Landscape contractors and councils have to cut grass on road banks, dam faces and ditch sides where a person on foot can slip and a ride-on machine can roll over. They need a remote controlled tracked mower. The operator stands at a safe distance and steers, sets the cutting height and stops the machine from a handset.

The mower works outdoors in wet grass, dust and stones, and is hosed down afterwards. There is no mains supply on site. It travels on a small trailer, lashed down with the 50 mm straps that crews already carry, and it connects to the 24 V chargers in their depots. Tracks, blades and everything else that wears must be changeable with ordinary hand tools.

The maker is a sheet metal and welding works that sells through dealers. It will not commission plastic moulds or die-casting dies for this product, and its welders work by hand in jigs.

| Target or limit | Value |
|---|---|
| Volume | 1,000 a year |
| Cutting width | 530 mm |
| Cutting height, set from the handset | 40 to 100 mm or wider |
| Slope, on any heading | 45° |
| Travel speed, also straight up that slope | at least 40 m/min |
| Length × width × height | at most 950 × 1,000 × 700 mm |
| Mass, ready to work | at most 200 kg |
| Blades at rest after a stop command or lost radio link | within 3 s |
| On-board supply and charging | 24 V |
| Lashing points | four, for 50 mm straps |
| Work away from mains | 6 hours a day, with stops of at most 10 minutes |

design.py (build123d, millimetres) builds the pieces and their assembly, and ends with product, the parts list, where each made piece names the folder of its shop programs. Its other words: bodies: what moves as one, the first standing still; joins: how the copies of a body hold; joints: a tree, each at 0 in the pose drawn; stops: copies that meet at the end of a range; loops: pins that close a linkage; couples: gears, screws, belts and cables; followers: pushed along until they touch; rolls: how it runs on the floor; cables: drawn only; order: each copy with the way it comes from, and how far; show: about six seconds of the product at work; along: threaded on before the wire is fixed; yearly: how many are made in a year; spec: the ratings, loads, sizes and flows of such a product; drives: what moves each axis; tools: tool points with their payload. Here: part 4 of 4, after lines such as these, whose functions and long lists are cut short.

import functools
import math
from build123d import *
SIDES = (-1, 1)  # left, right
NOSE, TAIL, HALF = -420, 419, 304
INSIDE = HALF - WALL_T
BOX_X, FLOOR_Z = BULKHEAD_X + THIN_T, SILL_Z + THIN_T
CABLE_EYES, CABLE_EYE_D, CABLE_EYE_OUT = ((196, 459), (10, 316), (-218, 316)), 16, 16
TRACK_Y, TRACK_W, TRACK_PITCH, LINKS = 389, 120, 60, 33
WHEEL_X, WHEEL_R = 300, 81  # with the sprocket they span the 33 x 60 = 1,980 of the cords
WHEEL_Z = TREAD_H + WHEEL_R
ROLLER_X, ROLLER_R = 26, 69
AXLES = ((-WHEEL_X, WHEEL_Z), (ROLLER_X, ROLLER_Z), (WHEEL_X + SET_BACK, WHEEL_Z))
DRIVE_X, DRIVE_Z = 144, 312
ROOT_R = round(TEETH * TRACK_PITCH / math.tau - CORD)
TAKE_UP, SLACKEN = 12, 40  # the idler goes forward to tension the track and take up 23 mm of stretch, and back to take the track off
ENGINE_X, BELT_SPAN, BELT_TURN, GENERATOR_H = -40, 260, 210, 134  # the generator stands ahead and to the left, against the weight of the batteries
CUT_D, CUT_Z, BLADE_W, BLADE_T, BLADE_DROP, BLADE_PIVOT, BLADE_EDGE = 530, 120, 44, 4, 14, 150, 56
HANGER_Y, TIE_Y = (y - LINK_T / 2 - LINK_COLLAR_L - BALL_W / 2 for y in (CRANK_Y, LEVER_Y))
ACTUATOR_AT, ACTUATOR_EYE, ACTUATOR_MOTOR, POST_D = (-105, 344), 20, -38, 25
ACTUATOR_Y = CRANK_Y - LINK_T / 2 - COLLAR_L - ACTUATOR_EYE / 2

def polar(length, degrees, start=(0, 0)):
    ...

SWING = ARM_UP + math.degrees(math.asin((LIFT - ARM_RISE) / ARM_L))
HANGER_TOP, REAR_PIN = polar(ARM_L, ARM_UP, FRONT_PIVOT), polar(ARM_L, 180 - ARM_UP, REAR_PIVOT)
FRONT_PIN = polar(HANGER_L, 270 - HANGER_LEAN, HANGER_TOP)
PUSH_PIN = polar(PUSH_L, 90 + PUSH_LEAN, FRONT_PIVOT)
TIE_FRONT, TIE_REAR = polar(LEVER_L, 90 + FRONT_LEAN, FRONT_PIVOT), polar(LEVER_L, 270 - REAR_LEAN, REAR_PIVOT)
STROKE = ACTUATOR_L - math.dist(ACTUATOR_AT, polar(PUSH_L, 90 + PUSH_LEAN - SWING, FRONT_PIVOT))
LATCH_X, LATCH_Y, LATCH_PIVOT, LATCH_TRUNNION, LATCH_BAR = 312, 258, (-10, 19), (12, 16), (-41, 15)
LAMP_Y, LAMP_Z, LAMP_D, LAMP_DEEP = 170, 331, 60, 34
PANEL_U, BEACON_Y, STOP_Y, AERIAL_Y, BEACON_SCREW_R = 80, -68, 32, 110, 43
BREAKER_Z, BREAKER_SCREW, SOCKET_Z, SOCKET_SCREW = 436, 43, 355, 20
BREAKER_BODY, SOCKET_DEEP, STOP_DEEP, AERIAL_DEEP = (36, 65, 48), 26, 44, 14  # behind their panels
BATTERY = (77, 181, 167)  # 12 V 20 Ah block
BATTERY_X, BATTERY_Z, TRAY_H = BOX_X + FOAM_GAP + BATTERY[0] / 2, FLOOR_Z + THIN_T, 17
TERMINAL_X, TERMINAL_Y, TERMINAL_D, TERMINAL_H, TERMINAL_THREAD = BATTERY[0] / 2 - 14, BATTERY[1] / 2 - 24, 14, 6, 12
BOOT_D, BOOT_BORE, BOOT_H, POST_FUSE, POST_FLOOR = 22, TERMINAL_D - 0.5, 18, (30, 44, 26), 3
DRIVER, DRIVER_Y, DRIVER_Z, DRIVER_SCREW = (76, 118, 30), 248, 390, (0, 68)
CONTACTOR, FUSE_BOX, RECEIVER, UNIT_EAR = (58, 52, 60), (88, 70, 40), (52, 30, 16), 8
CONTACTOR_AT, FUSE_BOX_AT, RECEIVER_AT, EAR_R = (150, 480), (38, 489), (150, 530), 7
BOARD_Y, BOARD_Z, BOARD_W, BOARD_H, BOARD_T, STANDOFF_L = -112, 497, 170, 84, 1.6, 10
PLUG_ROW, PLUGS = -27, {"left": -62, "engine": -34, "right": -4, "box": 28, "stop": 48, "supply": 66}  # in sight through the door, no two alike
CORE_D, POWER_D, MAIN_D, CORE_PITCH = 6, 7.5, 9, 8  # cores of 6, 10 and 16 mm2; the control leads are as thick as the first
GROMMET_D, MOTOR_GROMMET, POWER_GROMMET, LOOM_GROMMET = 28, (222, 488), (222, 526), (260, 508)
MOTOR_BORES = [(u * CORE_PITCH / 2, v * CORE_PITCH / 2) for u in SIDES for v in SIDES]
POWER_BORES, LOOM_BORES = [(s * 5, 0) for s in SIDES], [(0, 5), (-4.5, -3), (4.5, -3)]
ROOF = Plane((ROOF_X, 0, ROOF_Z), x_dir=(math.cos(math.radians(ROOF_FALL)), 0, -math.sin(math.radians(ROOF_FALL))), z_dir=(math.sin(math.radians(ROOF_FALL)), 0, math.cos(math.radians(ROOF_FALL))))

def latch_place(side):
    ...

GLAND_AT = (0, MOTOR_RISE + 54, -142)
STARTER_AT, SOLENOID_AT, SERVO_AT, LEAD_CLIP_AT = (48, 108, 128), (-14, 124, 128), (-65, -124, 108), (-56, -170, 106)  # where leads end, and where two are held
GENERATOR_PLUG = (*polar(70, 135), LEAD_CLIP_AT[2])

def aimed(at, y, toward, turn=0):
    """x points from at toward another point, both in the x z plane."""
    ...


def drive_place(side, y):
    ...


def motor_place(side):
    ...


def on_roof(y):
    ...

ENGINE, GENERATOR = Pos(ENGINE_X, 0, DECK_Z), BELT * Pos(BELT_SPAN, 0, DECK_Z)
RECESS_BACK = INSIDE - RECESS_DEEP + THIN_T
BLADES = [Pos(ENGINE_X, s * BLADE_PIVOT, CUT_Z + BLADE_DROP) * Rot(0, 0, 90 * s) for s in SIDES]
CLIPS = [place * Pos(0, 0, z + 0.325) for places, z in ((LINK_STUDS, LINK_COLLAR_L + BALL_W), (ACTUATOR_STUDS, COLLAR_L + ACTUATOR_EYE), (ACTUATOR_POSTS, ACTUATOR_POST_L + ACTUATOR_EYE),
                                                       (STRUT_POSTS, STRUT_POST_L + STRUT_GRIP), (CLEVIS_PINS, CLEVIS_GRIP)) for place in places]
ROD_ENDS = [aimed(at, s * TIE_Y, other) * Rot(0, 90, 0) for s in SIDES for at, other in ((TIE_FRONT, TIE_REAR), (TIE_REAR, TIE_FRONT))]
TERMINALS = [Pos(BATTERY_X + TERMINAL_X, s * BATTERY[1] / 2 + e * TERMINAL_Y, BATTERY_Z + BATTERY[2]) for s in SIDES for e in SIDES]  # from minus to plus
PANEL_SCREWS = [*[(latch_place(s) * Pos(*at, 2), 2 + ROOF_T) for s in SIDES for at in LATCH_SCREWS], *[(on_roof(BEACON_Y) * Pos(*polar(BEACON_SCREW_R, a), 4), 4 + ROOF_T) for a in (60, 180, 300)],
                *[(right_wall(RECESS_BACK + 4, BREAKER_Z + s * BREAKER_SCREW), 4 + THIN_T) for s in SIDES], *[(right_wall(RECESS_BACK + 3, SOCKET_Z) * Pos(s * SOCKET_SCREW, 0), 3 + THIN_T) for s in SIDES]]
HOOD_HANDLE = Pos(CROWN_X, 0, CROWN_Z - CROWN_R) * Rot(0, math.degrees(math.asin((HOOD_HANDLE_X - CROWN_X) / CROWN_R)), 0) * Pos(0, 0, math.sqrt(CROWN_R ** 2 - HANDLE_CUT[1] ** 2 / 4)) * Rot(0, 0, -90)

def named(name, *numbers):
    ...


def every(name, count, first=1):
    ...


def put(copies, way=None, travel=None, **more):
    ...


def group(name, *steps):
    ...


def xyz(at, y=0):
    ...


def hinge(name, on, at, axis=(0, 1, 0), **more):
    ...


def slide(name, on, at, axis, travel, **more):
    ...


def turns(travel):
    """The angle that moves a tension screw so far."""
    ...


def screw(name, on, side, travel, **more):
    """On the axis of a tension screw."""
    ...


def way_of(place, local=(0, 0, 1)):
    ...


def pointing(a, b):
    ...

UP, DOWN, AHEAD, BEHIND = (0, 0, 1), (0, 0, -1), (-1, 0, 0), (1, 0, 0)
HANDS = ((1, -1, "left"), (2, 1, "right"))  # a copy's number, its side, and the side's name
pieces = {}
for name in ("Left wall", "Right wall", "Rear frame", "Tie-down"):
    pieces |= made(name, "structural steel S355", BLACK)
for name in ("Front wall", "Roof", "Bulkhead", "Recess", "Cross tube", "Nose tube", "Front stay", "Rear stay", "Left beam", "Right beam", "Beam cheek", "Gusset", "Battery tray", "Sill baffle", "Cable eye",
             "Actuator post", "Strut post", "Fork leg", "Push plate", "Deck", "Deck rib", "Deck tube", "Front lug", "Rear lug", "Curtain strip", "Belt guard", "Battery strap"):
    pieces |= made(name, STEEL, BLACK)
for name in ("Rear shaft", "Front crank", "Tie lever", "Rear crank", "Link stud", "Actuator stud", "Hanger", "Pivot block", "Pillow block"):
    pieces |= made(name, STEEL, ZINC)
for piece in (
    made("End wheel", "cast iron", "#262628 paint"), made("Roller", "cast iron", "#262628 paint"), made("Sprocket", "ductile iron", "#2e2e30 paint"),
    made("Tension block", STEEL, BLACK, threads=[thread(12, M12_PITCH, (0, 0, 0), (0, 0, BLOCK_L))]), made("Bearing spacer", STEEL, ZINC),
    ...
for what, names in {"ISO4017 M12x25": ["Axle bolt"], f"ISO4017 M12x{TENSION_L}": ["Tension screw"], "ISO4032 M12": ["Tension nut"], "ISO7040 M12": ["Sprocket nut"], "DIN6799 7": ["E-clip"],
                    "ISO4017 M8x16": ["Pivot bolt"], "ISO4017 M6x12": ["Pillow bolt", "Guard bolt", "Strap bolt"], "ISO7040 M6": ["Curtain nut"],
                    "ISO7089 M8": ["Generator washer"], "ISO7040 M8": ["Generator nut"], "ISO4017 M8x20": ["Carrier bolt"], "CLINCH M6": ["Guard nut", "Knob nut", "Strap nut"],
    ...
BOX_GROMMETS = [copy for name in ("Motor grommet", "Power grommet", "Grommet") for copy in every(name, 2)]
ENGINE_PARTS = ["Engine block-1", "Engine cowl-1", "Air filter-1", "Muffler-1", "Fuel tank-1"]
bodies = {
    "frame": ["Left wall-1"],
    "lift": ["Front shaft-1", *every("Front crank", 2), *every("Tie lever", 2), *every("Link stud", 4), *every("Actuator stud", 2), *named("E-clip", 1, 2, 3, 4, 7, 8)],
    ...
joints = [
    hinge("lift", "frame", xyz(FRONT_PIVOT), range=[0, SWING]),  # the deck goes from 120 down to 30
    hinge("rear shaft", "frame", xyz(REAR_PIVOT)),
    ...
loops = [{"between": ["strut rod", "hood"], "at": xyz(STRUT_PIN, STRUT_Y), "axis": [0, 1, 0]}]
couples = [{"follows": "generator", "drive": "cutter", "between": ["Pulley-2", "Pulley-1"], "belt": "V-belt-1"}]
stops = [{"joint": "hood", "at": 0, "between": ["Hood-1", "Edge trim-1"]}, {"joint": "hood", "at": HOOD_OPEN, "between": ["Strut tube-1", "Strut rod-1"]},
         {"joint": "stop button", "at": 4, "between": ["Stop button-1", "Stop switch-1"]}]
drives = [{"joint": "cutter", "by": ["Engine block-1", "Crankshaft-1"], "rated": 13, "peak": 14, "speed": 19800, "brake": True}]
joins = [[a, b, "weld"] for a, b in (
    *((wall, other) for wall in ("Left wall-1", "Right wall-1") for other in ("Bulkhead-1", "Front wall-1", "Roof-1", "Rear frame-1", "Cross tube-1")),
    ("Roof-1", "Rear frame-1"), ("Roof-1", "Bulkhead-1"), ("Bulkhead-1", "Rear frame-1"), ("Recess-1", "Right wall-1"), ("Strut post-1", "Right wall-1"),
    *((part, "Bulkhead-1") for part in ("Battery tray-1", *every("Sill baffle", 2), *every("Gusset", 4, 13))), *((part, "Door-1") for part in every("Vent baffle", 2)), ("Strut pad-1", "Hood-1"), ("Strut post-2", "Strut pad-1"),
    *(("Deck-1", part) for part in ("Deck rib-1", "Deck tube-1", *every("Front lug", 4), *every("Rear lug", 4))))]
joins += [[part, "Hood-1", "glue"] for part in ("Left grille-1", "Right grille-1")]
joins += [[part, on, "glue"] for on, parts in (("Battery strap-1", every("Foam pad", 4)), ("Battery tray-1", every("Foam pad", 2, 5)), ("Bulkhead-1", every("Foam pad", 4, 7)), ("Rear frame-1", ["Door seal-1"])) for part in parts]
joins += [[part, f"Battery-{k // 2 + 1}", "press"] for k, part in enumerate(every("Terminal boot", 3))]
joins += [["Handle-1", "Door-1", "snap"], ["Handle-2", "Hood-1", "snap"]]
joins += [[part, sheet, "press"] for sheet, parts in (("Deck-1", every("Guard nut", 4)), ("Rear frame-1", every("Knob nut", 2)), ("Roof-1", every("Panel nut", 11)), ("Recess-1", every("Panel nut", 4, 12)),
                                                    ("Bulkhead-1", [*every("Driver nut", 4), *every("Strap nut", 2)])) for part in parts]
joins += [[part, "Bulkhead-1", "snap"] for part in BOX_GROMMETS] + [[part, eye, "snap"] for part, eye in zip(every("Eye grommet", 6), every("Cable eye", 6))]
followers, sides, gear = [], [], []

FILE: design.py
for n, s, hand in HANDS:
    wall, beam_name, out, into = f"{hand.title()} wall-1", f"{hand.title()} beam-1", (0, s, 0), (0, -s, 0)
    gussets, eyes, tie_downs, legs = every("Gusset", 6, 6 * n - 5), every("Cable eye", 3, 3 * n - 2), every("Tie-down", 2, 2 * n - 1), every("Fork leg", 2, 2 * n - 1)
    stays = [f"Front stay-{n}", f"Rear stay-{n}"]
    latch, across = latch_place(s), way_of(latch_place(s), (0, 1, 0))
    bodies |= {
        f"{hand} sprocket": [f"{part}-{n}" for part in ("Gearmotor shaft", "Drive key", "Sprocket", "Sprocket washer", "Sprocket nut")],
        f"{hand} tensioner": [f"Push plate-{n}", *legs, *(f"{part}-{3 * n - 2}" for part in ("Axle", "Bearing spacer", "Axle washer", "Cheek washer")),
                              *(c for part in ("Inner ring", "Axle spacer", "Axle bolt") for c in every(part, 2, 6 * n - 5))],
        f"{hand} tension screw": [f"Tension screw-{n}"], f"{hand} lock nut": [f"Tension nut-{n}"],
        f"{hand} tie rod": [f"Tie rod-{n}", *every("Rod end", 2, 2 * n - 1), *every("Rod nut", 2, 2 * n - 1)], f"{hand} hanger": [f"Hanger-{n}", *named("Link bush", n, n + 2)],
        f"{hand} actuator": [f"Actuator-{n}"], f"{hand} ram": [f"Actuator rod-{n}"], f"{hand} blade": [f"Blade-{n}"],
        f"{hand} latch": [f"Latch lever-{n}", f"Latch grip-{n}"], f"{hand} loop": [f"Latch loop-{n}"],
    }
    joints += [
        hinge(f"{hand} sprocket", "frame", (DRIVE_X, s * TRACK_Y, DRIVE_Z), (0, -1, 0)),
        screw(f"{hand} tension screw", "frame", s, [-TAKE_UP, SLACKEN], after={f"{hand} lock nut": turns(TAKE_UP + 2)}, holds_by=[f"Tension nut-{n}", f"Tension block-{n}"]),
        screw(f"{hand} lock nut", f"{hand} tension screw", s, [0, TAKE_UP + 2]),
        # the axle's two bolts are slackened before it slides
        slide(f"{hand} tensioner", "frame", (-WHEEL_X, s * TRACK_Y, WHEEL_Z), BEHIND, [-TAKE_UP, SLACKEN], after={f"{hand} tension screw": turns(SLACKEN)},
              holds_by=[f"Axle washer-{3 * n - 2}", beam_name]),
        hinge(f"{hand} tie rod", "lift", xyz(TIE_FRONT, s * TIE_Y)), hinge(f"{hand} hanger", "lift", xyz(HANGER_TOP, s * HANGER_Y)),
        hinge(f"{hand} actuator", "frame", xyz(ACTUATOR_AT, s * ACTUATOR_Y)),
        slide(f"{hand} ram", f"{hand} actuator", xyz(PUSH_PIN, s * ACTUATOR_Y), pointing(ACTUATOR_AT, PUSH_PIN), [-STROKE, 0]),
        hinge(f"{hand} blade", "cutter", BLADES[n - 1].position, UP, holds_by="load"),
        hinge(f"{hand} latch", "frame", (latch * Pos(xyz(LATCH_PIVOT))).position, [-v for v in across], range=[0, 90], holds_by=[f"Latch lever-{n}", f"Latch base-{n}"]),
        hinge(f"{hand} loop", f"{hand} latch", (latch * Pos(xyz(LATCH_TRUNNION))).position, across, range=[0, 170]),
    ]
    followers += [{"joint": f"{hand} loop", "between": [f"Latch loop-{n}", f"Keeper-{n}"], "toward": -1},
                  {"joint": f"{hand} tensioner", "between": [f"Push plate-{n}", f"Tension screw-{n}"], "pushed": True}]
    loops += [{"between": [f"{hand} {a}", b], "at": xyz(at, s * y), "axis": [0, 1, 0]} for a, b, at, y in (("tie rod", "rear shaft", TIE_REAR, TIE_Y), ("hanger", "deck", FRONT_PIN, HANGER_Y), ("ram", "lift", PUSH_PIN, ACTUATOR_Y))]
    stops += [{"joint": f"{hand} lock nut", "at": 0, "between": [f"Tension nut-{n}", f"Tension block-{n}"]}]
    stops += [{"joint": f"{hand} tensioner", "at": -TAKE_UP, "between": [f"Axle bolt-{6 * n - 5}", beam_name]}, {"joint": f"{hand} tensioner", "at": SLACKEN, "between": [f"Push plate-{n}", f"Tension screw-{n}"]}]
    # 600 W at 3,000 rpm is 1.9 N m; through 42:1 at 90% it gives 72 N m at 71 rpm, or 47 m/min
    drives += [{"joint": f"{hand} sprocket", "by": [f"Gearmotor-{n}", f"Gearmotor shaft-{n}"], "rated": 72, "peak": 140, "speed": 428, "brake": True},
               {"joint": f"{hand} ram", "by": [f"Actuator-{n}", f"Actuator rod-{n}"], "rated": 1000, "peak": 1200, "speed": 8, "brake": True}]  # its screw locks itself in place of a brake
    joins += [[a, b, "weld"] for a, b in (
        (beam_name, wall), (f"Beam cheek-{n}", beam_name), (f"Tension block-{n}", beam_name), (f"Actuator post-{n}", wall), *((g, on) for g in gussets for on in (wall, beam_name)),
        (f"Front stay-{n}", "Nose tube-1"), (f"Rear stay-{n}", "Bulkhead-1"), *((part, wall) for part in tie_downs + eyes + stays), *((leg, f"Push plate-{n}") for leg in legs), ("Hood-1", f"Keeper-{n}"),
        (f"Front crank-{n}", "Front shaft-1"), (f"Tie lever-{n}", "Front shaft-1"), (f"Rear crank-{n}", "Rear shaft-1"), (f"Actuator stud-{n}", f"Front crank-{n}"),
        (f"Link stud-{n}", f"Front crank-{n}"), (f"Link stud-{n + 2}", f"Tie lever-{n}"), (f"Link stud-{n + 4}", f"Rear crank-{n}"))]
    joins += [[f"Link bush-{n + 2 * k}", f"{part}-{n}", "press"] for k, part in enumerate(("Hanger", "Hanger", "Rear crank"))]
    joins += [[f"Shaft bush-{n}", f"Pivot block-{n}", "press"], [f"Shaft bush-{n + 2}", f"Pillow block-{n}", "press"], [f"Edge trim-{n}", wall, "clamp"]]
    sides += [group(f"{hand} side", put(wall), put(beam_name, out, 60), put(f"Beam cheek-{n}", DOWN, 80), put(gussets, UP, 400), put(f"Tension block-{n}", UP, 60), put(tie_downs, out, 40), put(eyes + stays, into, 30),
                    put([f"Actuator post-{n}", "Strut post-1"] if s > 0 else f"Actuator post-{n}", into, 60), *([put("@recess pan", into, 40)] if s > 0 else []))]

    for k, (role, wheel_name) in enumerate((("idler", f"End wheel-{2 * n - 1}"), ("roller", f"Roller-{n}"), ("rear wheel", f"End wheel-{2 * n}"))):
        a = 3 * n - 2 + k
        outer, inner = 2 * a - 1, 2 * a
        bodies[f"{hand} {role}"] = [wheel_name, *named("Outer ring", outer, inner)]
        joints += [hinge(f"{hand} {role}", "frame" if k else f"{hand} tensioner", xyz(AXLES[k], s * TRACK_Y), (0, -1, 0))]
        couples += [{"follows": f"{hand} {role}", "drive": f"{hand} sprocket", "between": [wheel_name, f"Sprocket-{n}"], "belt": f"Track-{n}"}] if role != "roller" else []
        joins += [[f"Outer ring-{b}", wheel_name, "press"] for b in (outer, inner)]
        fork = [] if k else [group(f"{hand} fork", put(f"Push plate-{n}"), put(legs, AHEAD, 40)), put(f"@{hand} fork", BEHIND, 200)]
        gear += [group(f"{hand} {role} set", put(wheel_name), put([f"Outer ring-{outer}", f"Inner ring-{outer}"], out, 30), put(f"Bearing spacer-{a}", into, 50),
                       put([f"Outer ring-{inner}", f"Inner ring-{inner}"], into, 30), *fork, put(f"Axle-{a}", out, 80), put(f"Axle spacer-{outer}", out, 20), put(f"Axle spacer-{inner}", into, 20)),
                 put(f"@{hand} {role} set", (AHEAD, DOWN, BEHIND)[k], 150), put(f"Axle washer-{a}", out, 30), put(f"Axle bolt-{outer}", out, 30),
                 put(f"Cheek washer-{a}", into, 30), put(f"Axle bolt-{inner}", into, 30)]
        if role == "idler":
            gear += [group(f"{hand} adjuster", put(f"Tension screw-{n}"), put(f"Tension nut-{n}", AHEAD, 100)), put(f"@{hand} adjuster", BEHIND, 80)]
    gear += [put([f"Gearmotor-{n}", f"Gearmotor shaft-{n}"], path=[[0, -s * 110, 0], [0, 0, 340]]), put(f"Drive flange-{n}", out, 110), put(every("Drive screw", 6, 6 * n - 5), out, 40),
             put(f"Drive key-{n}", way_of(drive_place(s, 0), BEHIND), 20), put(f"Sprocket-{n}", out, 90), put(f"Sprocket washer-{n}", out, 30), put(f"Sprocket nut-{n}", out, 30)]


def both(*steps):
    """The same steps left and right: each is a piece's name, the number of its left copy, 1 from outside or -1 from inside, and the travel."""
    return [put(f"{name}-{first + n - 1}", (0, s * way, 0), travel) for n, s, _ in HANDS for name, first, way, travel in steps]


def bushed(name, *bushes):
    return [group(f"{hand} {name.lower()} set", put(f"{name}-{n}"), put([f"{bush}-{first + n - 1}" for bush, first in bushes], (0, s, 0), 20)) for n, s, hand in HANDS]


def clips(*numbers):
    return [put(f"E-clip-{k}", way_of(CLIPS[k - 1], AHEAD), 14) for k in numbers]


def through_door(copies, *moves):
    """Into the electrical box from behind, and then by these moves, which are listed from the place outward."""
    return put(copies, path=[*map(list, moves), [TAIL - BOX_X + 10, 0, 0]])


def panel_screws(*numbers):
    return put(named("Panel screw", *numbers), way_of(PANEL_SCREWS[numbers[0] - 1][0]), 16)


def clinched(*numbers):
    return put(named("Panel nut", *numbers), way_of(PANEL_SCREWS[numbers[0] - 1][0], DOWN), 10)


ROOF_UP = way_of(ROOF.location)
order = [
    # chassis
    group("recess pan", put("Recess-1"), clinched(12, 13, 14, 15)), group("roof set", put("Roof-1"), clinched(1, 2, 3, 4), clinched(5, 6, 7, 8), clinched(9, 10, 11)),
    group("rear frame set", put("Rear frame-1"), put(every("Knob nut", 2), AHEAD, 10)), *sides,
    put("Bulkhead-1"), put(every("Driver nut", 4), AHEAD, 10), put(every("Strap nut", 2), DOWN, 10), put(["Battery tray-1", *every("Sill baffle", 2), *every("Gusset", 4, 13)], BEHIND, 140),
    put("@left side", (0, -1, 0), 100), put("@right side", (0, 1, 0), 100), put(["Cross tube-1", "Nose tube-1"], UP, 140), put("Front wall-1", AHEAD, 60),
    put("@roof set", UP, 80), put("@rear frame set", BEHIND, 40), put(every("Eye grommet", 6), BEHIND, 10),
    *gear, *(put([f"Headlamp-{n}", f"Headlamp lens-{n}"], AHEAD, 50) for n in (1, 2)), put(every("Headlamp nut", 2), BEHIND, 34),
    # lift
    group("front lift", put("Front shaft-1"), *both(("Tie lever", 1, 1, 100), ("Link stud", 3, -1, 20), ("Front crank", 1, 1, 40), ("Link stud", 1, -1, 20), ("Actuator stud", 1, -1, 20)),
          *bushed("Pivot block", ("Shaft bush", 1)), *(put(f"@{hand} pivot block set", (0, s, 0), 30) for _, s, hand in HANDS)),
    group("rear lift", put("Rear shaft-1"), *both(("Rear crank", 1, 1, 40), ("Link stud", 5, -1, 20), ("Link bush", 5, 1, 20)),
          *bushed("Pillow block", ("Shaft bush", 3)), *(put(f"@{hand} pillow block set", (0, s, 0), 30) for _, s, hand in HANDS)),
    *(group(f"{hand} tie rod set", put(f"Tie rod-{n}"), *(put(f"{part}-{k + 1}", way_of(ROD_ENDS[k], DOWN), 30) for part in ("Rod nut", "Rod end") for k in (2 * n - 2, 2 * n - 1))) for n, _, hand in HANDS),
    group("linkage", put("@left tie rod set"), put("@front lift", (0, -1, 0), 20), put("@rear lift", (0, -1, 0), 20),
          put("@right tie rod set", path=[[0, -20, 0], [60, 0, 0], [0, 0, -100]]), *clips(3, 4, 5, 6)),
    put("@linkage", DOWN, 260), *(put([*every("Pivot bolt", 2, 2 * n - 1), f"Grease nipple-{n}"], (0, s, 0), 30) for n, s, _ in HANDS), through_door(every("Pillow bolt", 4), (16, 0, 0), (0, 0, 40)),
    *bushed("Hanger", ("Link bush", 1), ("Link bush", 3)),
    *(put(f"@{hand} hanger set", (0, -s, 0), 20) for _, s, hand in HANDS), put(["Strut tube-1", "Strut rod-1"], (0, -1, 0), 30),
    *(put([f"Actuator-{n}", f"Actuator rod-{n}"], path=[[0, -s * 24.5, 0], [0, 0, 6], [10.5, 0, 0], [0, 0, 180]]) for n, s, _ in HANDS), *clips(1, 2, *range(7, 12)),
    # electrics
    put(BOX_GROMMETS, AHEAD, 12),
    *(through_door(f"Motor driver-{n}", (1.8, 0, 0), (0, 0, 16), (0, -s * 70, 0), (0, 0, -36)) for n, s, _ in HANDS), through_door(every("Driver screw", 4)),
    through_door(["Contactor-1", "Fuse box-1", "Receiver-1"], (10, 0, 0), (0, 0, -110)), put(every("Unit screw", 6), AHEAD, 14),
    group("board set", put("Control board-1"), put(every("Standoff", 6), AHEAD, 10), put(every("Board screw", 6), BEHIND, 10)),
    through_door("@board set", (4, 0, 0), (0, 0, -110)), put(every("Standoff screw", 6), AHEAD, 12),
    put(["Beacon base-1", "Beacon lamp-1", "Beacon lens-1"], ROOF_UP, 40), panel_screws(9, 10, 11),
    put(["Stop switch-1", "Stop guard-1", "Stop button-1"], ROOF_UP, 60), through_door("Stop nut-1", way_of(ROOF.location, (0, 0, -50)), (0, 0, -60)),
    put("Aerial-1", ROOF_UP, 30), through_door("Aerial nut-1", way_of(ROOF.location, (0, 0, -16)), (0, 0, -90)),
    put(["Breaker-1", "Breaker flap-1"], (0, 1, 0), 90), put("Charging socket-1", (0, 1, 0), 70), panel_screws(12, 13, 14, 15),
    # deck
    group("mowing deck", put("Deck-1"), put("Deck rib-1", DOWN, 130), put(["Deck tube-1", *every("Front lug", 4), *every("Rear lug", 4)], UP, 40), put(every("Guard nut", 4), UP, 20),
          put(["Generator-1", "Generator rotor-1"], UP, 60), put(every("Generator bolt", 4), DOWN, 40), put(every("Generator washer", 4), UP, 20), put(every("Generator nut", 4), UP, 20),
          put([*ENGINE_PARTS, "Crankshaft-1"], UP, 200), put(every("Engine washer", 3), DOWN, 20), put(every("Engine bolt", 3), DOWN, 30),
          put(["Cutter key-1", "Generator key-1"], BEHIND, 20), put(every("Pulley", 2), DOWN, 90), put("Pulley washer-1", DOWN, 20), put("Pulley bolt-1", DOWN, 30),
          put("V-belt-1", in_place="wound"),  # endless: laid over the pulleys with the generator slid back
          put("Belt guard-1", DOWN, 130), put(every("Guard bolt", 4), DOWN, 20),
          put("Cutter hub-1", DOWN, 90),
          group("cutter bar", put("Carrier-1"), *(put(every(part, 2), DOWN, 40) for part in ("Blade", "Blade bush", "Blade bolt")), *(put(every(part, 2), UP, 30) for part in ("Blade washer", "Blade nut"))),
          put("@cutter bar", DOWN, 60), put("Pulley washer-2", DOWN, 20), put(["Cutter bolt-1", *every("Carrier bolt", 2)], DOWN, 40),
          *(step for n, e, _ in HANDS for step in (put(f"Curtain-{n}", (e, 0, 0), 20), put(f"Curtain strip-{n}", (e, 0, 0), 20), put(every("Curtain screw", 5, 5 * n - 4), (e, 0, 0), 30),
                                                   put(every("Curtain nut", 5, 5 * n - 4), (-e, 0, 0), 16)))),
    put("@mowing deck", DOWN, 500), *(put(f"Clevis pin-{n}", path=[[0, -s * 26, 0], [0, 0, 22], [200, 0, 0], [0, 0, 320]]) for n, s, _ in HANDS),
    *(put(f"Clevis pin-{n + 2}", path=[[0, -s * 40, 0], [-110, 0, 0], [0, 0, 280]]) for n, s, _ in HANDS), *clips(13, 14, 15, 16),
    put(every("Track", 2), in_place="wound"),  # endless: levered over the wheels with the idlers drawn back
    # hood
    put(every("Edge trim", 2), UP, 30),
    group("hood set", put("Hood-1"), put(every("Keeper", 2), UP, 30), put("Strut pad-1", (0, -1, 0), 20), put("Strut post-2", (0, -1, 0), 20),
          *(put(f"{hand.title()} grille-1", path=[[0, 0, -8], [0, -s * 40, 0], [0, 0, -200]]) for _, s, hand in HANDS),
          put("Handle-2", way_of(HOOD_HANDLE), 30), *(put([f"Hinge flap-{n}", f"Hinge leaf-{n}"], DOWN, 40) for n in (1, 2)), put(every("Hinge screw", 4, 5), AHEAD, 20)),
    # the hood is screwed on first, and the strut's eye and its clip go on with the hood open
    put("@hood set", path=[[0, 11, 0], [0, 0, 250]]), put(every("Hinge screw", 4), AHEAD, 20), put("E-clip-12", path=[[-20, 0, 0], [0, 8, 0], [0, 0, -390]]),
    *(step for n, s, _ in HANDS for step in (put([f"Latch {part}-{n}" for part in ("base", "lever", "grip", "loop")], path=[way_of(latch_place(s), (-6, 0, 0)), way_of(latch_place(s), (0, 0, 40))]),
                                             panel_screws(*range(4 * n - 3, 4 * n + 1)))),
    # batteries and door
    group("strap set", put("Battery strap-1"), put(every("Foam pad", 2), DOWN, 20), *both(("Foam pad", 3, -1, 20))),
    put(every("Foam pad", 2, 5), AHEAD, 20), put(every("Foam pad", 4, 7), BEHIND, 20), *(through_door(part, (0, 0, 20), (20, 0, 0), (0, 0, 12)) for part in every("Battery", 2)),
    through_door("@strap set", (0, 0, 10), (1, 0, 0), (0, 0, 12), (50, 0, 0), (0, 0, 14)), through_door(every("Strap bolt", 2), (0, 0, 40)),
    through_door("Post fuse-1", (0, 0, TERMINAL_H + 0.5)), through_door(every("Terminal screw", 4), (0, 0, 30)), through_door(every("Terminal boot", 3), (0, 0, 12)), put("Door seal-1", BEHIND, 10),
    group("door set", put("Door-1"), put(every("Vent baffle", 2), AHEAD, 30), put([*every("Louvre plate", 2), "Rating plate-1", "Handle-1"], BEHIND, 30), put(every("Door screw", 12), BEHIND, 16), put(every("Door nut", 12), AHEAD, 12)),
    put("@door set", path=[[0, 0, 8.5], [40, 0, 0]]), put(every("Star knob", 2), BEHIND, 20),
]


def lead(d, colour, *corners, then=(), on="deck"):
    """A cable along straight runs with round bends. It may go on, after a free span, by further corners on a body that moves."""
    through = []
    for body, run in (("frame", corners), (on, then))[:1 + bool(then)]:
        points = [Vector(*p) for p in run]
        ways = [(b - a).normalized() for a, b in zip(points, points[1:])]
        spots = [(points[0], ways[0])]
        for corner, before, after in zip(points[1:], ways, ways[1:]):
            reach = BEND * d * math.tan(math.radians(before.get_angle(after)) / 2)
            spots += [(corner - before * reach, before), (corner + after * reach, after)]
        through += [[body, list(at), list(way)] for at, way in (*spots, (points[-1], ways[-1]))]
    return {"d": d, "finish": f"{colour} rubber", "through": through}


def beside(shift, *corners):
    """The corners of a run that lies beside another, and starts so far off it."""
    points = [Vector(*p) for p in corners]
    ways, run = [(b - a).normalized() for a, b in zip(points, points[1:])], [points[0] + Vector(*shift)]
    for corner, way, after in zip(points[1:], ways, [*ways[1:], ways[-1]]):
        run.append(run[-1] + way * ((corner - run[-1]).dot(way + after) / way.dot(way + after)))
    return [tuple(p) for p in run]


def plug(name, off, x):
    """From a plug of the control board, so far off its middle, straight back as far as x."""
    y = BOARD_Y + PLUGS[name] + off
    return (BOX_X + STANDOFF_L + BOARD_T + PLUG_H, y, PLUG_Z), (x, y, PLUG_Z)


def pierce(side, grommet, bore, start, end):
    """Through one bore of a grommet, from one x to another."""
    return [(x, side * (grommet[0] + bore[0]), grommet[1] + bore[1]) for x in (start, end)]


def along_wall(side, out):
    """Over cross tube and drive, and through the first two eyes, so far outside their middles."""
    (x0, z0), (x1, z1), _ = CABLE_EYES
    return [(x, side * (LOOM_Y + out), z) for x, z in ((x0 + 46, z0 + 20), (x0 + 14, z0), (x0 - 92, z0 - 4), (x1 + 44, z1), (x1 - 20, z1))]


def spot(place, *local):
    return tuple((place * Pos(*local)).position)


def down_to(at, x=0, y=0):
    """From the end of a free span down to a socket on the engine."""
    return [spot(ENGINE * Pos(x, y, up), *at) for up in (SPAN_RISE, 0)]


BEND, PLUG_H = 3.2, 12  # a bend's radius in diameters; the height of a plug's header
LOOM_Y, PLUG_Z, SPAN_X, SPAN_RISE = INSIDE - CABLE_EYE_OUT, BOARD_Z + PLUG_ROW, 170, 120
POLE_X, POLE_Z, MINUS_Y, PLUS_Y = BATTERY_X + TERMINAL_X, BATTERY_Z + BATTERY[2] + 12, TERMINALS[0].position.Y, TERMINALS[3].position.Y

BREAKER_BACK, DRIVER_TOP, DRIVER_FACE, FEED_Y = RECESS_BACK - BREAKER_BODY[2], DRIVER_Z + DRIVER[1] / 2, BOX_X + DRIVER[2], DRIVER_Y - DRIVER[0] / 2 + 4
CONTACTOR_LEFT, CONTACTOR_RIGHT = (CONTACTOR_AT[0] + s * CONTACTOR[0] / 2 for s in SIDES)
POST_LEFT, POST_RIGHT = (PLUS_Y + s * POST_FUSE[1] / 2 for s in SIDES)
FUSES_RIGHT, FUSES_FACE, FUSES_LOW = FUSE_BOX_AT[0] + FUSE_BOX[0] / 2, BOX_X + FUSE_BOX[2], FUSE_BOX_AT[1] - FUSE_BOX[1] / 2
# Rails
#   BATTERY  two 12 V 20 Ah blocks in series, 24 V. Both sources feed it on the battery's side of the breaker, by fuses on the plus post:
#            the generator (27.6 V, 55 A; 75 A, 2 x 10 mm2) and the charging socket (10 A; 15 A, 2 x 2.5 mm2).
#   BUS      BATTERY through the breaker (80 A, its poles in series; 16 mm2) to the contactor's input. Minus goes to the bar in the fuse box (16 mm2).
#   DRIVE    the contactor's output (16 mm2) to the fuse box: two motor drivers, each 35 A, 70 A for 5 s (50 A, 2 x 6 mm2), and the starter, 60 A for 5 s (50 A, 2 x 10 mm2).
#   +24V     BUS by the fuse box (10 A, 2 x 1.5 mm2) and F1 on the control board: lift, lamps and beacon.
#   SAFE     +24V through the stop switch: contactor coil (0.3 A), track brakes (2 x 0.4 A), the engine's brake solenoid (0.8 A) and the coils of all four relays. The controller reads it.
#   +5V      U1, 1 A: receiver and throttle servo.    +3V3  U2, 0.1 A: controller and gyro.
# Loads and inputs
#   Each track motor: its motor driver, by three cores of 6 mm2 and a lead for Hall sensors and brake; speed, direction, tacho and brake from plug "left" or "right".
#   Lift actuators, with their own end switches: relays K1 and K2 reverse both, plugs "left" and "right".
#   Starter's solenoid (K3), brake solenoid (K4) and throttle servo: plug "engine". The generator's fan runs on its shaft.
#   Lamps: Q5, plugs "left" and "right". Beacon (Q6), contactor coil (Q7) and receiver (serial input, fed by the aerial): plug "box". Track brakes: Q8.
#   The stop switch breaks SAFE, and the breaker takes it away: the contactor drops, the track brakes close, lift and starter stop, whatever the controller does.
#   The engine runs only while its solenoid is fed: without current, also at a broken lead or a lost radio link, a spring brakes the flywheel and earths the ignition.
# Each power core is a cable of its own, with ring lugs under covers; control leads, and cores at motors and engine, end in keyed, latched plugs, which are not drawn
cables = [
    lead(MAIN_D, "black", *[(POLE_X, place.position.Y - s * BOOT_D / 2, POLE_Z) for place, s in zip(TERMINALS[1:3], SIDES)]),
    lead(MAIN_D, "red", (POLE_X - 6, POST_RIGHT, POLE_Z), (POLE_X - 6, BREAKER_BACK, POLE_Z)),
    lead(MAIN_D, "red", (350, BREAKER_BACK, 462), (350, CONTACTOR_RIGHT, 462)),
    *(lead(MAIN_D, "red", (322, CONTACTOR_LEFT, z), (322, FUSES_RIGHT, z)) for z in (468, 490)),
    lead(MAIN_D, "black", (POLE_X - BOOT_D / 2, MINUS_Y, POLE_Z + 1), (321, MINUS_Y, POLE_Z + 1), (321, 20, POLE_Z + 1), (321, 40, FUSES_LOW)),
    lead(4, "red", (370, RECESS_BACK - SOCKET_DEEP, SOCKET_Z), (370, 200, SOCKET_Z), (370, 200, POLE_Z), (370, POST_RIGHT, POLE_Z)),
    lead(4, "black", (356, RECESS_BACK - SOCKET_DEEP, SOCKET_Z), (356, FEED_Y, SOCKET_Z), (DRIVER_FACE, FEED_Y, SOCKET_Z)),
    lead(CORE_D, "black", *plug("supply", 0, 355), (355, 4, PLUG_Z), (FUSES_FACE, 4, PLUG_Z)),
    lead(4, "black", *plug("stop", 0, 342), (350, -30, 483), spot(on_roof(STOP_Y), 0, 0, -STOP_DEEP - 18), spot(on_roof(STOP_Y), 0, 0, -STOP_DEEP)),
    lead(3, "black", *plug("box", -5, 342), spot(on_roof(BEACON_Y), 0, 0, -13), spot(on_roof(BEACON_Y), 0, 0, 0)),
    lead(3, "black", *plug("box", 0, 337), (337, -40, 538), (337, 136, 538), (BOX_X + RECEIVER[2], 136, 538)),
    lead(3, "black", *plug("box", 5, 341), (341, -62, 486), (341, CONTACTOR_LEFT, 486)),
    lead(3, "black", *[spot(on_roof(AERIAL_Y), 0, 0, -AERIAL_DEEP - down) for down in (0, 14)], (352, 140, 518), (340, 160, 538), (BOX_X + RECEIVER[2], 160, 538)),
    # to the deck, each with a bight for its 90 mm of travel
    lead(CORE_D, "black", *plug("engine", -3.5, 361), *pierce(-1, LOOM_GROMMET, LOOM_BORES[0], 361, 272), (SPAN_X + 30, -170, 510), (SPAN_X - 20, -150, 510),
         then=[spot(ENGINE * Pos(x, 0, z), *SERVO_AT) for x, z in ((70, SPAN_RISE), (70, 0), (0, 0))]),
    lead(CORE_D, "black", *plug("engine", 3.5, 384), (384, 200, PLUG_Z + 6), *pierce(1, LOOM_GROMMET, LOOM_BORES[0], 384, SPAN_X), then=down_to(SOLENOID_AT)),
]
for bore, colour, x, to_battery in zip(POWER_BORES, ("red", "black"), (381, 373), (
        [(381, -217, 447), (366, -100, 447), (366, POST_LEFT, 442)], [(373, -227, POLE_Z), (*polar(BOOT_D / 2, -81, (POLE_X, MINUS_Y)), POLE_Z)])):
    clip, socket = spot(ENGINE, *LEAD_CLIP_AT), [spot(GENERATOR, *polar(out, 135, GENERATOR_PLUG), GENERATOR_PLUG[2]) for out in (40, 0)]
    cables += [
        lead(POWER_D, colour, *to_battery[::-1], *pierce(-1, POWER_GROMMET, bore, x, SPAN_X),
             then=beside((-bore[0], 0, 0), (clip[0] + 50, clip[1], clip[2] + SPAN_RISE), (clip[0] + 50, *clip[1:]), (clip[0] - 20, *clip[1:]), *socket)),
        lead(POWER_D, colour, (326.5 + bore[0], FUSES_RIGHT, 516), *pierce(1, POWER_GROMMET, bore, 326.5 + bore[0], SPAN_X), then=down_to(STARTER_AT, -bore[0], 8)),
    ]
for (n, s, hand), lanes in zip(HANDS, ((347, 347, 354), (363, 370, 377))):
    gland, actuator_place = spot(motor_place(s), *GLAND_AT), aimed(ACTUATOR_AT, s * ACTUATOR_Y, PUSH_PIN, 180)
    over = PLUG_Z + 6 * (s > 0)  # the right leads pass behind fuse box and contactor, and over the breaker
    across = [[(x, 200, over)] * (s > 0) for x in lanes]
    cables += [
        *(lead(CORE_D, colour, (FUSES_FACE, y, 500), (x, y, 500), (x, s * FEED_Y, 500), (x, s * FEED_Y, z), (DRIVER_FACE, s * FEED_Y, z))
          for colour, x, y, z in (("red", 392, FUSE_BOX_AT[0] + s * 34, 400), ("black", 400, FUSE_BOX_AT[0] + s * 26, 388))),
        *(lead(CORE_D, "black", *beside((v, u, 0), (320.5, s * MOTOR_GROMMET[0], DRIVER_TOP), *pierce(s, MOTOR_GROMMET, (0, 0), 320.5, 236), (*gland[:2], MOTOR_GROMMET[1]), gland)) for u, v in MOTOR_BORES),
        lead(CORE_D, "black", *plug(hand, s * 7, lanes[0]), (lanes[0], s * 220, over), (316, s * 270, over), (316, s * 270, DRIVER_TOP)),
        lead(CORE_D, "black", *plug(hand, 0, lanes[1]), *across[1], *pierce(s, LOOM_GROMMET, LOOM_BORES[1], lanes[1], 276), *along_wall(s, -3.2),
             then=[spot(actuator_place, 4, 0, ACTUATOR_MOTOR), spot(actuator_place, -16, 0, ACTUATOR_MOTOR)], on=f"{hand} actuator"),
        lead(CORE_D, "black", *plug(hand, -s * 7, lanes[2]), *across[2], *pierce(s, LOOM_GROMMET, LOOM_BORES[2], lanes[2], 279), *along_wall(s, 3.2), (-100, s * LOOM_Y, CABLE_EYES[2][1]),
             (NOSE + 20, s * LOOM_Y, CABLE_EYES[2][1]), (NOSE + 20, s * (LAMP_Y + LAMP_D / 2), LAMP_Z)),
    ]

product = {
    "name": "Remote controlled tracked mower, 530 mm cut", "yearly": 1000,
    "pieces": pieces, "bodies": bodies, "joins": joins, "joints": joints, "stops": stops, "loops": loops, "couples": couples, "followers": followers, "drives": drives, "cables": cables, "order": order,
    "tools": [{"on": "Carrier-1", "at": [ENGINE_X, 0, CUT_Z], "payload_kg": 0}],
    "rolls": {"along": list(AHEAD), "wheels": [[f"{hand} rear wheel", f"End wheel-{2 * n}"] for n, _, hand in HANDS], "driven_by": "left rear wheel"},
    "show": [{"light": True, "move": {"cutter": 720}, "seconds": 1}, {"move": {"lift": SWING, "cutter": 1800}, "seconds": 1.5, "steady": True},
             {"move": {**{f"{hand} {part}": angle for *_, hand in HANDS for part, angle in (("sprocket", 540), ("roller", 540 * ROOT_R / ROLLER_R))}, "cutter": 3960}, "seconds": 2.5, "steady": True}, {"move": {"lift": 0, "cutter": 4680}, "seconds": 1}],
    "spec": {"size": [876, 898, 618], "grams": 170000, "volts": 24,  # from the hood's hinges to the tail of the tracks
             "loads": [{"joint": drive["joint"], "newton_metres": drive["peak"]} for drive in drives if "ram" not in drive["joint"]]},
}
